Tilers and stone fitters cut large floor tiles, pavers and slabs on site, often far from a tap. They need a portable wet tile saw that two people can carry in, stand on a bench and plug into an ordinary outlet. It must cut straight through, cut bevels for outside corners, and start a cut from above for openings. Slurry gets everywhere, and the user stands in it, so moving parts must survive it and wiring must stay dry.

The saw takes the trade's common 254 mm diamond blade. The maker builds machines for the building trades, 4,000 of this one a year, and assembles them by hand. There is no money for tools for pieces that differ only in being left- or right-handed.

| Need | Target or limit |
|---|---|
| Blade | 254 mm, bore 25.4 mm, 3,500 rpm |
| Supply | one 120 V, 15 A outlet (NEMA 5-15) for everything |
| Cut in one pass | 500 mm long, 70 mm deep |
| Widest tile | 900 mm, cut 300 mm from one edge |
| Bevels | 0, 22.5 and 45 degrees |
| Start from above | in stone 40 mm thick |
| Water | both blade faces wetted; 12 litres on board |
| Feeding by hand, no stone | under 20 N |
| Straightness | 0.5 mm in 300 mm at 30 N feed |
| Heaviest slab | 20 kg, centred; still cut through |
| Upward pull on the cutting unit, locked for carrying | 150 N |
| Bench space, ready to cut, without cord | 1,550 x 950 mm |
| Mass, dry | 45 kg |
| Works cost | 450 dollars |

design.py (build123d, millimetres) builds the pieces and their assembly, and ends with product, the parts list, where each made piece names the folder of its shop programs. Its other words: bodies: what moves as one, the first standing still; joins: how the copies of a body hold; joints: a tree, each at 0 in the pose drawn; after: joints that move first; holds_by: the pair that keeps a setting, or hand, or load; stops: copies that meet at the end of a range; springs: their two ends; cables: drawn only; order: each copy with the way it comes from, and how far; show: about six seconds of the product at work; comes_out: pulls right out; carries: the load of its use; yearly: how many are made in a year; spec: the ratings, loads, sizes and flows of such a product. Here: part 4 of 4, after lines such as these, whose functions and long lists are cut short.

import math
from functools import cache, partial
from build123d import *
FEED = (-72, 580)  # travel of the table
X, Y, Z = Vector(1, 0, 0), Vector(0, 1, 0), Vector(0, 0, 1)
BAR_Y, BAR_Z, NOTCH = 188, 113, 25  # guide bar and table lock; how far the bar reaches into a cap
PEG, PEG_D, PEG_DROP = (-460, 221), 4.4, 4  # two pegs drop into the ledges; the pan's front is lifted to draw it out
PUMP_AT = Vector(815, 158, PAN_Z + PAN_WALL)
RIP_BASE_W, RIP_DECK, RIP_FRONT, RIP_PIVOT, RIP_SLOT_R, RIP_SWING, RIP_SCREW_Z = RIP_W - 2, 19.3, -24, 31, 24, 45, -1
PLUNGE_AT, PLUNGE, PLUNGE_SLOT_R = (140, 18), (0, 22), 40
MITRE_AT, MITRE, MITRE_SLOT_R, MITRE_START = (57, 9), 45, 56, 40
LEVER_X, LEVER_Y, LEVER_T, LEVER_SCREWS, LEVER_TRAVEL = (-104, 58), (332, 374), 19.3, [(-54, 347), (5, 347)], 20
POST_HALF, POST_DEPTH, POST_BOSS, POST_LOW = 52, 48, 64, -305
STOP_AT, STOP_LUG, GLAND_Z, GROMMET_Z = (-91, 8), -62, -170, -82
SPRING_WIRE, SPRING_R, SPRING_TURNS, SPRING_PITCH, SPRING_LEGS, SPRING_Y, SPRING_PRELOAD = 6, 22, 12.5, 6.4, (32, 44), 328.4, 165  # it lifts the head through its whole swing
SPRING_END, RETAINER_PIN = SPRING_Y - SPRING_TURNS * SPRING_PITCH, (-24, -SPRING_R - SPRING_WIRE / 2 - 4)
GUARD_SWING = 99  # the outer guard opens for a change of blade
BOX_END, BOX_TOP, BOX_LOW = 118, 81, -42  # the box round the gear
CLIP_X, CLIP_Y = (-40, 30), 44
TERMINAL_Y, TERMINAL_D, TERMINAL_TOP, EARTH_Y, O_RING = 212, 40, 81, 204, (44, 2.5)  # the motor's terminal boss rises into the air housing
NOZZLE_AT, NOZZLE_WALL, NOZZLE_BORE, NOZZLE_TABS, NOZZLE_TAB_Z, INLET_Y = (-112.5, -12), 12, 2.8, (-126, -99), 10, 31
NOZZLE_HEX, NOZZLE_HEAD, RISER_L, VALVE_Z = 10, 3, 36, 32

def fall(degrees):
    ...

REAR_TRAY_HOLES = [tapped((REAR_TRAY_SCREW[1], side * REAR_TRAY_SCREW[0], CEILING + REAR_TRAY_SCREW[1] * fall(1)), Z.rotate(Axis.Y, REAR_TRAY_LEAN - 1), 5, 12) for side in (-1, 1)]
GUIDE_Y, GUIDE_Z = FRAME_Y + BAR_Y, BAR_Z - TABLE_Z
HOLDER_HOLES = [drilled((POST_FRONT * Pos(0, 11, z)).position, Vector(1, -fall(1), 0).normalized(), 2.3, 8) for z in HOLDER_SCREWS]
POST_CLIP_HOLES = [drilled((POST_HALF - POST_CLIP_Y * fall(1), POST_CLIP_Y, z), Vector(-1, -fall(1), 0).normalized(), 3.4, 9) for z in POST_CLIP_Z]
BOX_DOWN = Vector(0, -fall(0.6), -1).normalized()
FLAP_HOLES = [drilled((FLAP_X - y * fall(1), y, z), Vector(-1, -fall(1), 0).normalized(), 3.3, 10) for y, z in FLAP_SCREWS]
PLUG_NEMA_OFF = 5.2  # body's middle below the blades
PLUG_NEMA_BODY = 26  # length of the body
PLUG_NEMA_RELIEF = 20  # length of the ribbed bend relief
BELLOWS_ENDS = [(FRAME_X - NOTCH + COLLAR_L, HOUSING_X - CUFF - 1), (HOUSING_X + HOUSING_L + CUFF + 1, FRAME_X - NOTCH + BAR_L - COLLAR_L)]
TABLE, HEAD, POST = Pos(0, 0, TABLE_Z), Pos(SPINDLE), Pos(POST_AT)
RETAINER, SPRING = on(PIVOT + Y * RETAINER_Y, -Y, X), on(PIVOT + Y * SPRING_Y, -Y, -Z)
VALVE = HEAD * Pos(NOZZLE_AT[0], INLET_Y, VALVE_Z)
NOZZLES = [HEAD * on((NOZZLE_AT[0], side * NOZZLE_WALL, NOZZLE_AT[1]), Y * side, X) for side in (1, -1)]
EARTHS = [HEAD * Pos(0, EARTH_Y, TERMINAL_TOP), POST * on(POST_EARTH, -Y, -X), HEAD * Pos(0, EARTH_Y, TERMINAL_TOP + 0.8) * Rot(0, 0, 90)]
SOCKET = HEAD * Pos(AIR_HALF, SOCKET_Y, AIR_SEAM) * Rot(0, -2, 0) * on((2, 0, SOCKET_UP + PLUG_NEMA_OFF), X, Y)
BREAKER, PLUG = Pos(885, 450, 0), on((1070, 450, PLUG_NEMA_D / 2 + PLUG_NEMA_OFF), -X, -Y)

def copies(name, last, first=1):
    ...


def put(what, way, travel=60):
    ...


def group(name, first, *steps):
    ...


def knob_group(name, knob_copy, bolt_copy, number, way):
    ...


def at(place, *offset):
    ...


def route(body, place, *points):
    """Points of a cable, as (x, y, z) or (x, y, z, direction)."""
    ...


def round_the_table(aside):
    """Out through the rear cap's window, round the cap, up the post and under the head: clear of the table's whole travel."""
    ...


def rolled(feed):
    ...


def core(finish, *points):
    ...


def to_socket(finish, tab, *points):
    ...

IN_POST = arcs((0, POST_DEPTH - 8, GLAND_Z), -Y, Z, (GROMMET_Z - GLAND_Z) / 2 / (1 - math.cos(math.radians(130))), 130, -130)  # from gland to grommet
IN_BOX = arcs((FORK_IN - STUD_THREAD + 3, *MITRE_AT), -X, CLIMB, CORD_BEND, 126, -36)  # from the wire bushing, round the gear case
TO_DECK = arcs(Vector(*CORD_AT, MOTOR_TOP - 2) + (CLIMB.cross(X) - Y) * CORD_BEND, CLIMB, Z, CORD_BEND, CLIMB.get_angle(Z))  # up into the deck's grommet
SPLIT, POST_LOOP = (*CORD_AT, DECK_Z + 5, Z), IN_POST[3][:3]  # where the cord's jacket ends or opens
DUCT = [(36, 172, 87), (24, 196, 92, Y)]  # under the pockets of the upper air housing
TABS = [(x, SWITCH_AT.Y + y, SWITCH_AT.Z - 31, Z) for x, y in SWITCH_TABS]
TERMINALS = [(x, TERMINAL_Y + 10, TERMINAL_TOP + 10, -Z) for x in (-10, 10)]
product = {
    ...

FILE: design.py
    "stops": [
        {"joint": "feed", "at": FEED[0], "between": ["Fence-1", "Grip cover-1"]}, {"joint": "feed", "at": FEED[1], "between": ["Roller bracket-1", "End cap-2"]},
        {"joint": "plunge", "at": PLUNGE[0], "between": ["Head-1", "Depth screw-1"]}, {"joint": "plunge", "at": PLUNGE[1], "between": ["Plunge bolt-1", "Post-1"]},
        *[{"joint": "mitre", "at": end, "between": [stop, "Head-1"]} for end, stop in zip((0, MITRE), copies("Mitre stop screw", 2))],
        *[{"joint": "rip angle", "at": end, "between": [stop, "Rip guide arm-1"]} for end, stop in ((0, "Rip stop screw-1"), (RIP_SWING, "Arm bolt-1"))],
        *[{"joint": "lever", "at": end, "between": ["Lever screw-1", "Plunge lever-1"]} for end in (0, LEVER_TRAVEL)],
        {"joint": "guard", "at": 0, "between": ["Outer guard-1", "Nozzle holder-1"]}, {"joint": "guard", "at": GUARD_SWING, "between": ["Outer guard-1", "Splash flap-1"]},
    ],

    "springs": [
        {"copy": "Torsion spring-1", "from": ["frame", at(SPRING, SPRING_R, -SPRING_LEGS[0], 0)], "to": ["head", at(SPRING, -SPRING_R, -SPRING_LEGS[1], SPRING_Y - SPRING_END)]},
        {"copy": "Front bellows-1", "from": ["frame", [BELLOWS_ENDS[0][0], GUIDE_Y, BAR_Z]], "to": ["table", [BELLOWS_ENDS[0][1], GUIDE_Y, BAR_Z]]},
        {"copy": "Rear bellows-1", "from": ["table", [BELLOWS_ENDS[1][0], GUIDE_Y, BAR_Z]], "to": ["frame", [BELLOWS_ENDS[1][1], GUIDE_Y, BAR_Z]]},
    ],
    "cables": [
        {"d": 9.6, "finish": "black rubber", "through": [["frame", at(PLUG, 0, -PLUG_NEMA_OFF, PLUG_NEMA_BODY + PLUG_NEMA_RELIEF + 40), -X], *route("frame", BREAKER, (54, 0, 14, -X))]},
        {"d": 9.6, "finish": "black rubber", "through": [  # mains cord, gripped at the post
            *route("frame", BREAKER, (-54, 0, 14, -X)), *route("frame", POST, (50, 110, -250), (0, POST_DEPTH + 25, GLAND_Z, -Y), *IN_POST[:4])]},
        {"d": 9.6, "finish": "black rubber", "through": [  # on to the motor, gripped at the wire bushing
            *route("frame", POST, *IN_POST[3:]),
            *route("head", HEAD, (135, 280, -36, -Y), (160, 150, -28, -Y)),
            *route("motor", HEAD, (168, 88, -3), (157, 65, 6), (135, *MITRE_AT, -X), *IN_BOX, *TO_DECK, SPLIT)]},
        {"d": 6, "finish": "black rubber", "through": [  # pump cord, tied along the tube
            *route("frame", Pos(PUMP_AT), (53, -10, 28, X), (66, 4, 36), (66, 20, 62, Z), (56, 44, 104)), *round_the_table(-9),
            *route("motor", HEAD, (128, 98, 74), (98, 120, 82), (80, 150, 88)), *route("motor", SOCKET, (-34, -PLUG_NEMA_OFF, 8, Y))]},
        {"d": 9.5, "finish": "clear", "through": [  # water tube
            *route("frame", Pos(PUMP_AT), (-12, 14, 80, Z), (10, 45, 108)), *round_the_table(0),
            *route("motor", HEAD, *[(x, CLIP_Y - 11, BOX_TOP + 6, -X) for x in (85, *CLIP_X[::-1], -85)], (NOZZLE_AT[0], INLET_Y, VALVE_Z + 14, -Z))]},
        {"d": 6.4, "finish": "clear", "through": route("motor", HEAD, (NOZZLE_AT[0] - 10, 21, NOZZLE_AT[1], -X), (-143, 0, NOZZLE_AT[1], -Y), (NOZZLE_AT[0] - 10, -21, NOZZLE_AT[1], X))},
        # The cord's green core is looped out to the post's earth screw, and goes on to the motor's
        {"d": 2.8, "finish": "green", "through": [*route("frame", POST, (*POST_LOOP, Z)), *route("frame", EARTHS[1], (0, -28, 3), (0, -17, 2.5))]},
        core("green", SPLIT, (28, 172, 86), (0, EARTH_Y - 17, TERMINAL_TOP + 2.5, Y)), to_socket("green", 2, (17, EARTH_Y, TERMINAL_TOP + 3.3, X)),
        # Both poles go through the switch to the motor's tabs, where piggyback receptacles take the socket's cores
        core("black", SPLIT, *DUCT, (20, 240, 92, Y), TABS[1]), core("white", SPLIT, *DUCT, (-18, 240, 92), TABS[0]),
        core("black", (*TABS[3][:3], -Z), (14, 245, 90, -Y), (10, 230, 98), TERMINALS[1]), core("white", (*TABS[2][:3], -Z), (-14, 245, 90, -Y), (-10, 230, 98), TERMINALS[0]),
        to_socket("black", 1, (*TERMINALS[1][:3], Z), (20, 220, 102)), to_socket("white", 0, (*TERMINALS[0][:3], Z), (10, 208, 103)),
    ],
    "order": [
        {"put": ["Left rail-1"]},
        group("post", "Post-1", put("Cord gland-1", Y), put("Earth terminal-2", -Y), put("Earth screw-2", -Y),
              put(copies("Tube clip", 4, 3), X), put(copies("Post clip screw", 2), -POST_CLIP_HOLES[0]["along"]), group("post cover", "Post cover-1", put("Grommet-1", -Y)), put("@post cover", -Y), put(copies("Cover screw", 4), -Y),
              group("depth stop", "Depth screw-1", put("Depth nut-1", -Z)), put("@depth stop", Z), put("Wrench holder-1", -X), put(copies("Holder screw", 2), -HOLDER_HOLES[0]["along"]),
              put("Wrench-1", Z, 130), put("Wrench-2", Z, 130)),
        put("@post", Y), put(copies("Post spacer", 4), -Y), put(copies("Post screw", 4), -Y, 90),
        group("rear cap", "End cap-2", put("Grip cover-2", -X), put(copies("Grip spring washer", 10, 6), -X), put(copies("Grip screw", 10, 6), -X)),
        put("@rear cap", X), put("Right rail-1", -X), put(copies("Rail screw", 12, 7), X, 90),
        group("pan", "Water pan-1", put("Drain plug-1", Z)), {"put": ["@pan"], "path": [[0, 0, PEG_DROP + 0.5], [-1000, 0, 0]]}, put("Pump-1", Z, 120),
        put("Right tray-1", Z), put(copies("Right tray screw", 2), Z),
        group("carriage", "Guide tube-1", put("Guide bush-1", -X), put("Guide bush-2", X), put("Bearing housing-1", X, 220), put(copies("Tube screw", 2), -Z),
              put("Guide bar-1", X, 430), group("front bellows", ["Front bellows-1", "Moving cuff-1"], put("Bellows clamp-1", -X), put("Bellows clamp-2", X)), put("@front bellows", -X, 230),
              group("rear bellows", ["Rear bellows-1", "Moving cuff-2"], put("Bellows clamp-3", -X), put("Bellows clamp-4", X)), put("@rear bellows", X, 730),
              put("Collar-1", -X), put("Collar-2", X), put(copies("Collar screw", 2), Z)),
        group("rollers", "Roller bracket-1", put(copies("Axle screw", 2), Y), put(copies("Axle nut", 2), -Y), put(copies("Axle nut", 4, 3), -Y),
              *[step for k in (1, 2) for step in (group(f"wheel {k}", f"Wheel-{k}", put([f"Bearing inner ring-{k}", f"Bearing outer ring-{k}"], Y)), put(f"@wheel {k}", -Y))], put(copies("Axle nut", 6, 5), -Y)),
        group("table", "Table-1", put("Fence-1", -X), put(copies("Fence lock washer", 5), -X), put(copies("Fence screw", 5), -X), put("@carriage", -Z), put(copies("Housing screw", 4), -Z),
              put("@rollers", -Z), put(copies("Bracket lock washer", 2), -Z), put(copies("Bracket screw", 2), -Z)),
        put("@table", -X, 1100),
        group("front cap", "End cap-1", put("Grip cover-1", X), put(copies("Grip spring washer", 5), X), put(copies("Grip screw", 5), X),
              put(["Lock barrel-1", "Lock spindle-1"], -X, 90), put("Lock nut-1", X), put("Latch-1", X), put("Latch screw-1", X)),
        put("@front cap", -X), put(copies("Rail screw", 6), -X, 90),
        put("Bar washer-1", -X), put("Bar lock washer-1", -X), put("Bar screw-1", -X, 80), put("Bar washer-2", X), put("Bar lock washer-2", X), put("Bar screw-2", X, 80),
        group("water module", "Nozzle holder-1", put(["Inlet fitting-1", "End fitting-1"], -Z),
              {"put": ["Nozzle-1"], "path": [[0, -8, 0], [0, 0, -40]]}, {"put": ["Nozzle-2"], "path": [[0, 8, 0], [0, 0, -40]]}, put(["Valve body-1", "Valve handle-1"], Z)),
        group("air cover", "Upper air housing-1", put(["Switch case-1", "Switch paddle-1"], Z), put("Pump socket-1", (1, 0, fall(2)))), group("deck", "Lower air housing-1", put("Grommet-2", Z)),
        *[group(f"mitre stop {k}", f"Mitre stop screw-{k}", put(f"Mitre stop nut-{k}", -Y)) for k in (1, 2)],
        group("motor", "Inner guard-1", put("@mitre stop 1", Y), put("@mitre stop 2", Y), put(["Motor-1", "Motor spindle-1"], Y, 150), put(copies("Motor lock washer", 4), -Y), put(copies("Motor screw", 4), -Y),
              put(copies("Filter spacer", 2), Y), put("Air filter-1", Y), put("Motor cap-1", Y), put(copies("Filter screw", 2), Y),
              put("Terminal seal-1", Z), put("@deck", Z), *[put(f"{name}-{k}", Z) for k in (1, 2) for name in ("Deck spring washer", "Deck screw")],
              put("@water module", -Z, 90), put(copies("Nozzle holder screw", 2), Y),
              put(copies("Tube clip", 2), Z), put(copies("Clip screw", 2), -BOX_DOWN), put("Splash flap-1", X), put(copies("Flap screw", 2), -FLAP_HOLES[0]["along"])),
        knob_group("mitre knob", "Large knob-2", "Mitre bolt-1", 5, -X), knob_group("plunge knob", "Large knob-1", "Plunge bolt-1", 4, Y), knob_group("guard knob", "Small knob-3", "Guard bolt-1", 3, -Y),
        group("spring", "Spring retainer-1", put("Spacer pin-1", -Y), put("Spring pin-1", -Y), put("Spring spacer-1", -Y), put("Torsion spring-1", -Y, 130)),
        group("head", "Head-1", put("Pivot bush-2", Y, 25), put("Pivot bush-1", Y), put("Handle cover-1", -Z), put(copies("Handle screw", 2), -Z),
              put("Mitre scale-1", -X),
              put("@spring", -Z, 80), put("Pivot shaft-1", Y, 180), put("Retainer screw-1", -Z), put("@motor", -Y, 340),
              put("Pivot stud-1", -X), put("Wire bushing-1", X), put("Cord gland-2", X), put("Pointer-1", -X), put("Pointer screw-1", -X), put("Knob washer-4", -X), put("@mitre knob", -X)),
        # The spring goes in slack and is wound by the shaft's flats until the pin enters; it is drawn wound
        put("@head", -Y, 90), put("Shaft pin-1", Z), put("Knob washer-3", Y), put("@plunge knob", Y, 80),
        {"put": ["Plunge lever-1"], "path": [[-LEVER_TRAVEL, 0, 0], [0, 0, -40]]}, put(copies("Wave washer", 2), -Z), put(copies("Lever screw", 2), -Z),
        # The cord is drawn through the wire bushing and the deck, and is connected while the housing is open
        put("Earth terminal-1", Z), put("Earth terminal-3", Z), put("Earth screw-1", Z), put("Housing gasket-1", Z), put("@air cover", Z), put(copies("Air housing screw", 4), Z, 80),
        put(["Pump plug-1", "Pump plug pins-1"], (1, 0, fall(2))),
        put("Inner flange-1", -Y), {"put": ["Blade-1"], "path": [[0, -6.7, 0], [35, 0, -110], [0, -60, 0]]}, put("Outer flange-1", -Y), put("Blade washer-1", -Y), put("Blade bolt-1", -Y),
        put("Outer guard-1", -Y), put("Hinge washer-1", Y), put("Hinge screw-1", Y), put("Hinge washer-2", -Y), put("Hinge nut-1", -Y), put("Knob washer-2", -Y), put("@guard knob", -Y),
        put("Rear tray-1", (1, 0, fall(1)), 130), *[put(f"{name}-{k}", -REAR_TRAY_HOLES[0]["along"], 30) for k in (1, 2) for name in ("Tray spring washer", "Rear tray screw")],
        put("Side table-1", Z), put(copies("Side table screw", 2), Z),
        knob_group("arm knob", "Small knob-1", "Arm bolt-1", 1, Z), knob_group("fence knob", "Small knob-2", "Fence bolt-1", 2, -X),
        group("rip guide", "Rip guide base-1", put("Rip stop screw-1", X), put("Rip guide arm-1", Z), put("Rip guide pivot-1", Z), put("Knob washer-1", Z), put("@arm knob", Z),
              put("Clamp pad-1", -Z), put("@fence knob", -X), put("Pad screw-1", -Z)),
        put("@rip guide", Z), put("Cord breaker-1", Y), put(["Mains plug-1", "Plug pins-1"], Y),
    ],
    "show": [
        {"move": {"lever": LEVER_TRAVEL}, "seconds": 0.3}, {"move": {"plunge": PLUNGE[1]}, "seconds": 0.7}, {"move": {"mitre": MITRE}, "seconds": 0.8},
        {"move": {"mitre": 0, "plunge": 0}, "seconds": 0.9}, {"move": {"lever": 0, "switch": 14}, "seconds": 0.3},
        {"move": {"blade": 2880, **rolled(FEED[1])}, "seconds": 2.2, "steady": True}, {"move": {"blade": 4320, **rolled(0)}, "seconds": 1.1, "steady": True},
    ],
    "carries": [{"on": ["Table-1"], "newtons": 200}],
    "spec": {"volts": 120, "watts": 1705, "grams": 39000,
             "flows": [{"of": "water", "bar": 0.1, "in": at(VALVE, 0, 0, 6), "out": at(NOZZLES[0], 0, 0, 5), "open": {"valve": 0}, "shut": {"valve": 90}, "bore": 2.5}]},
}
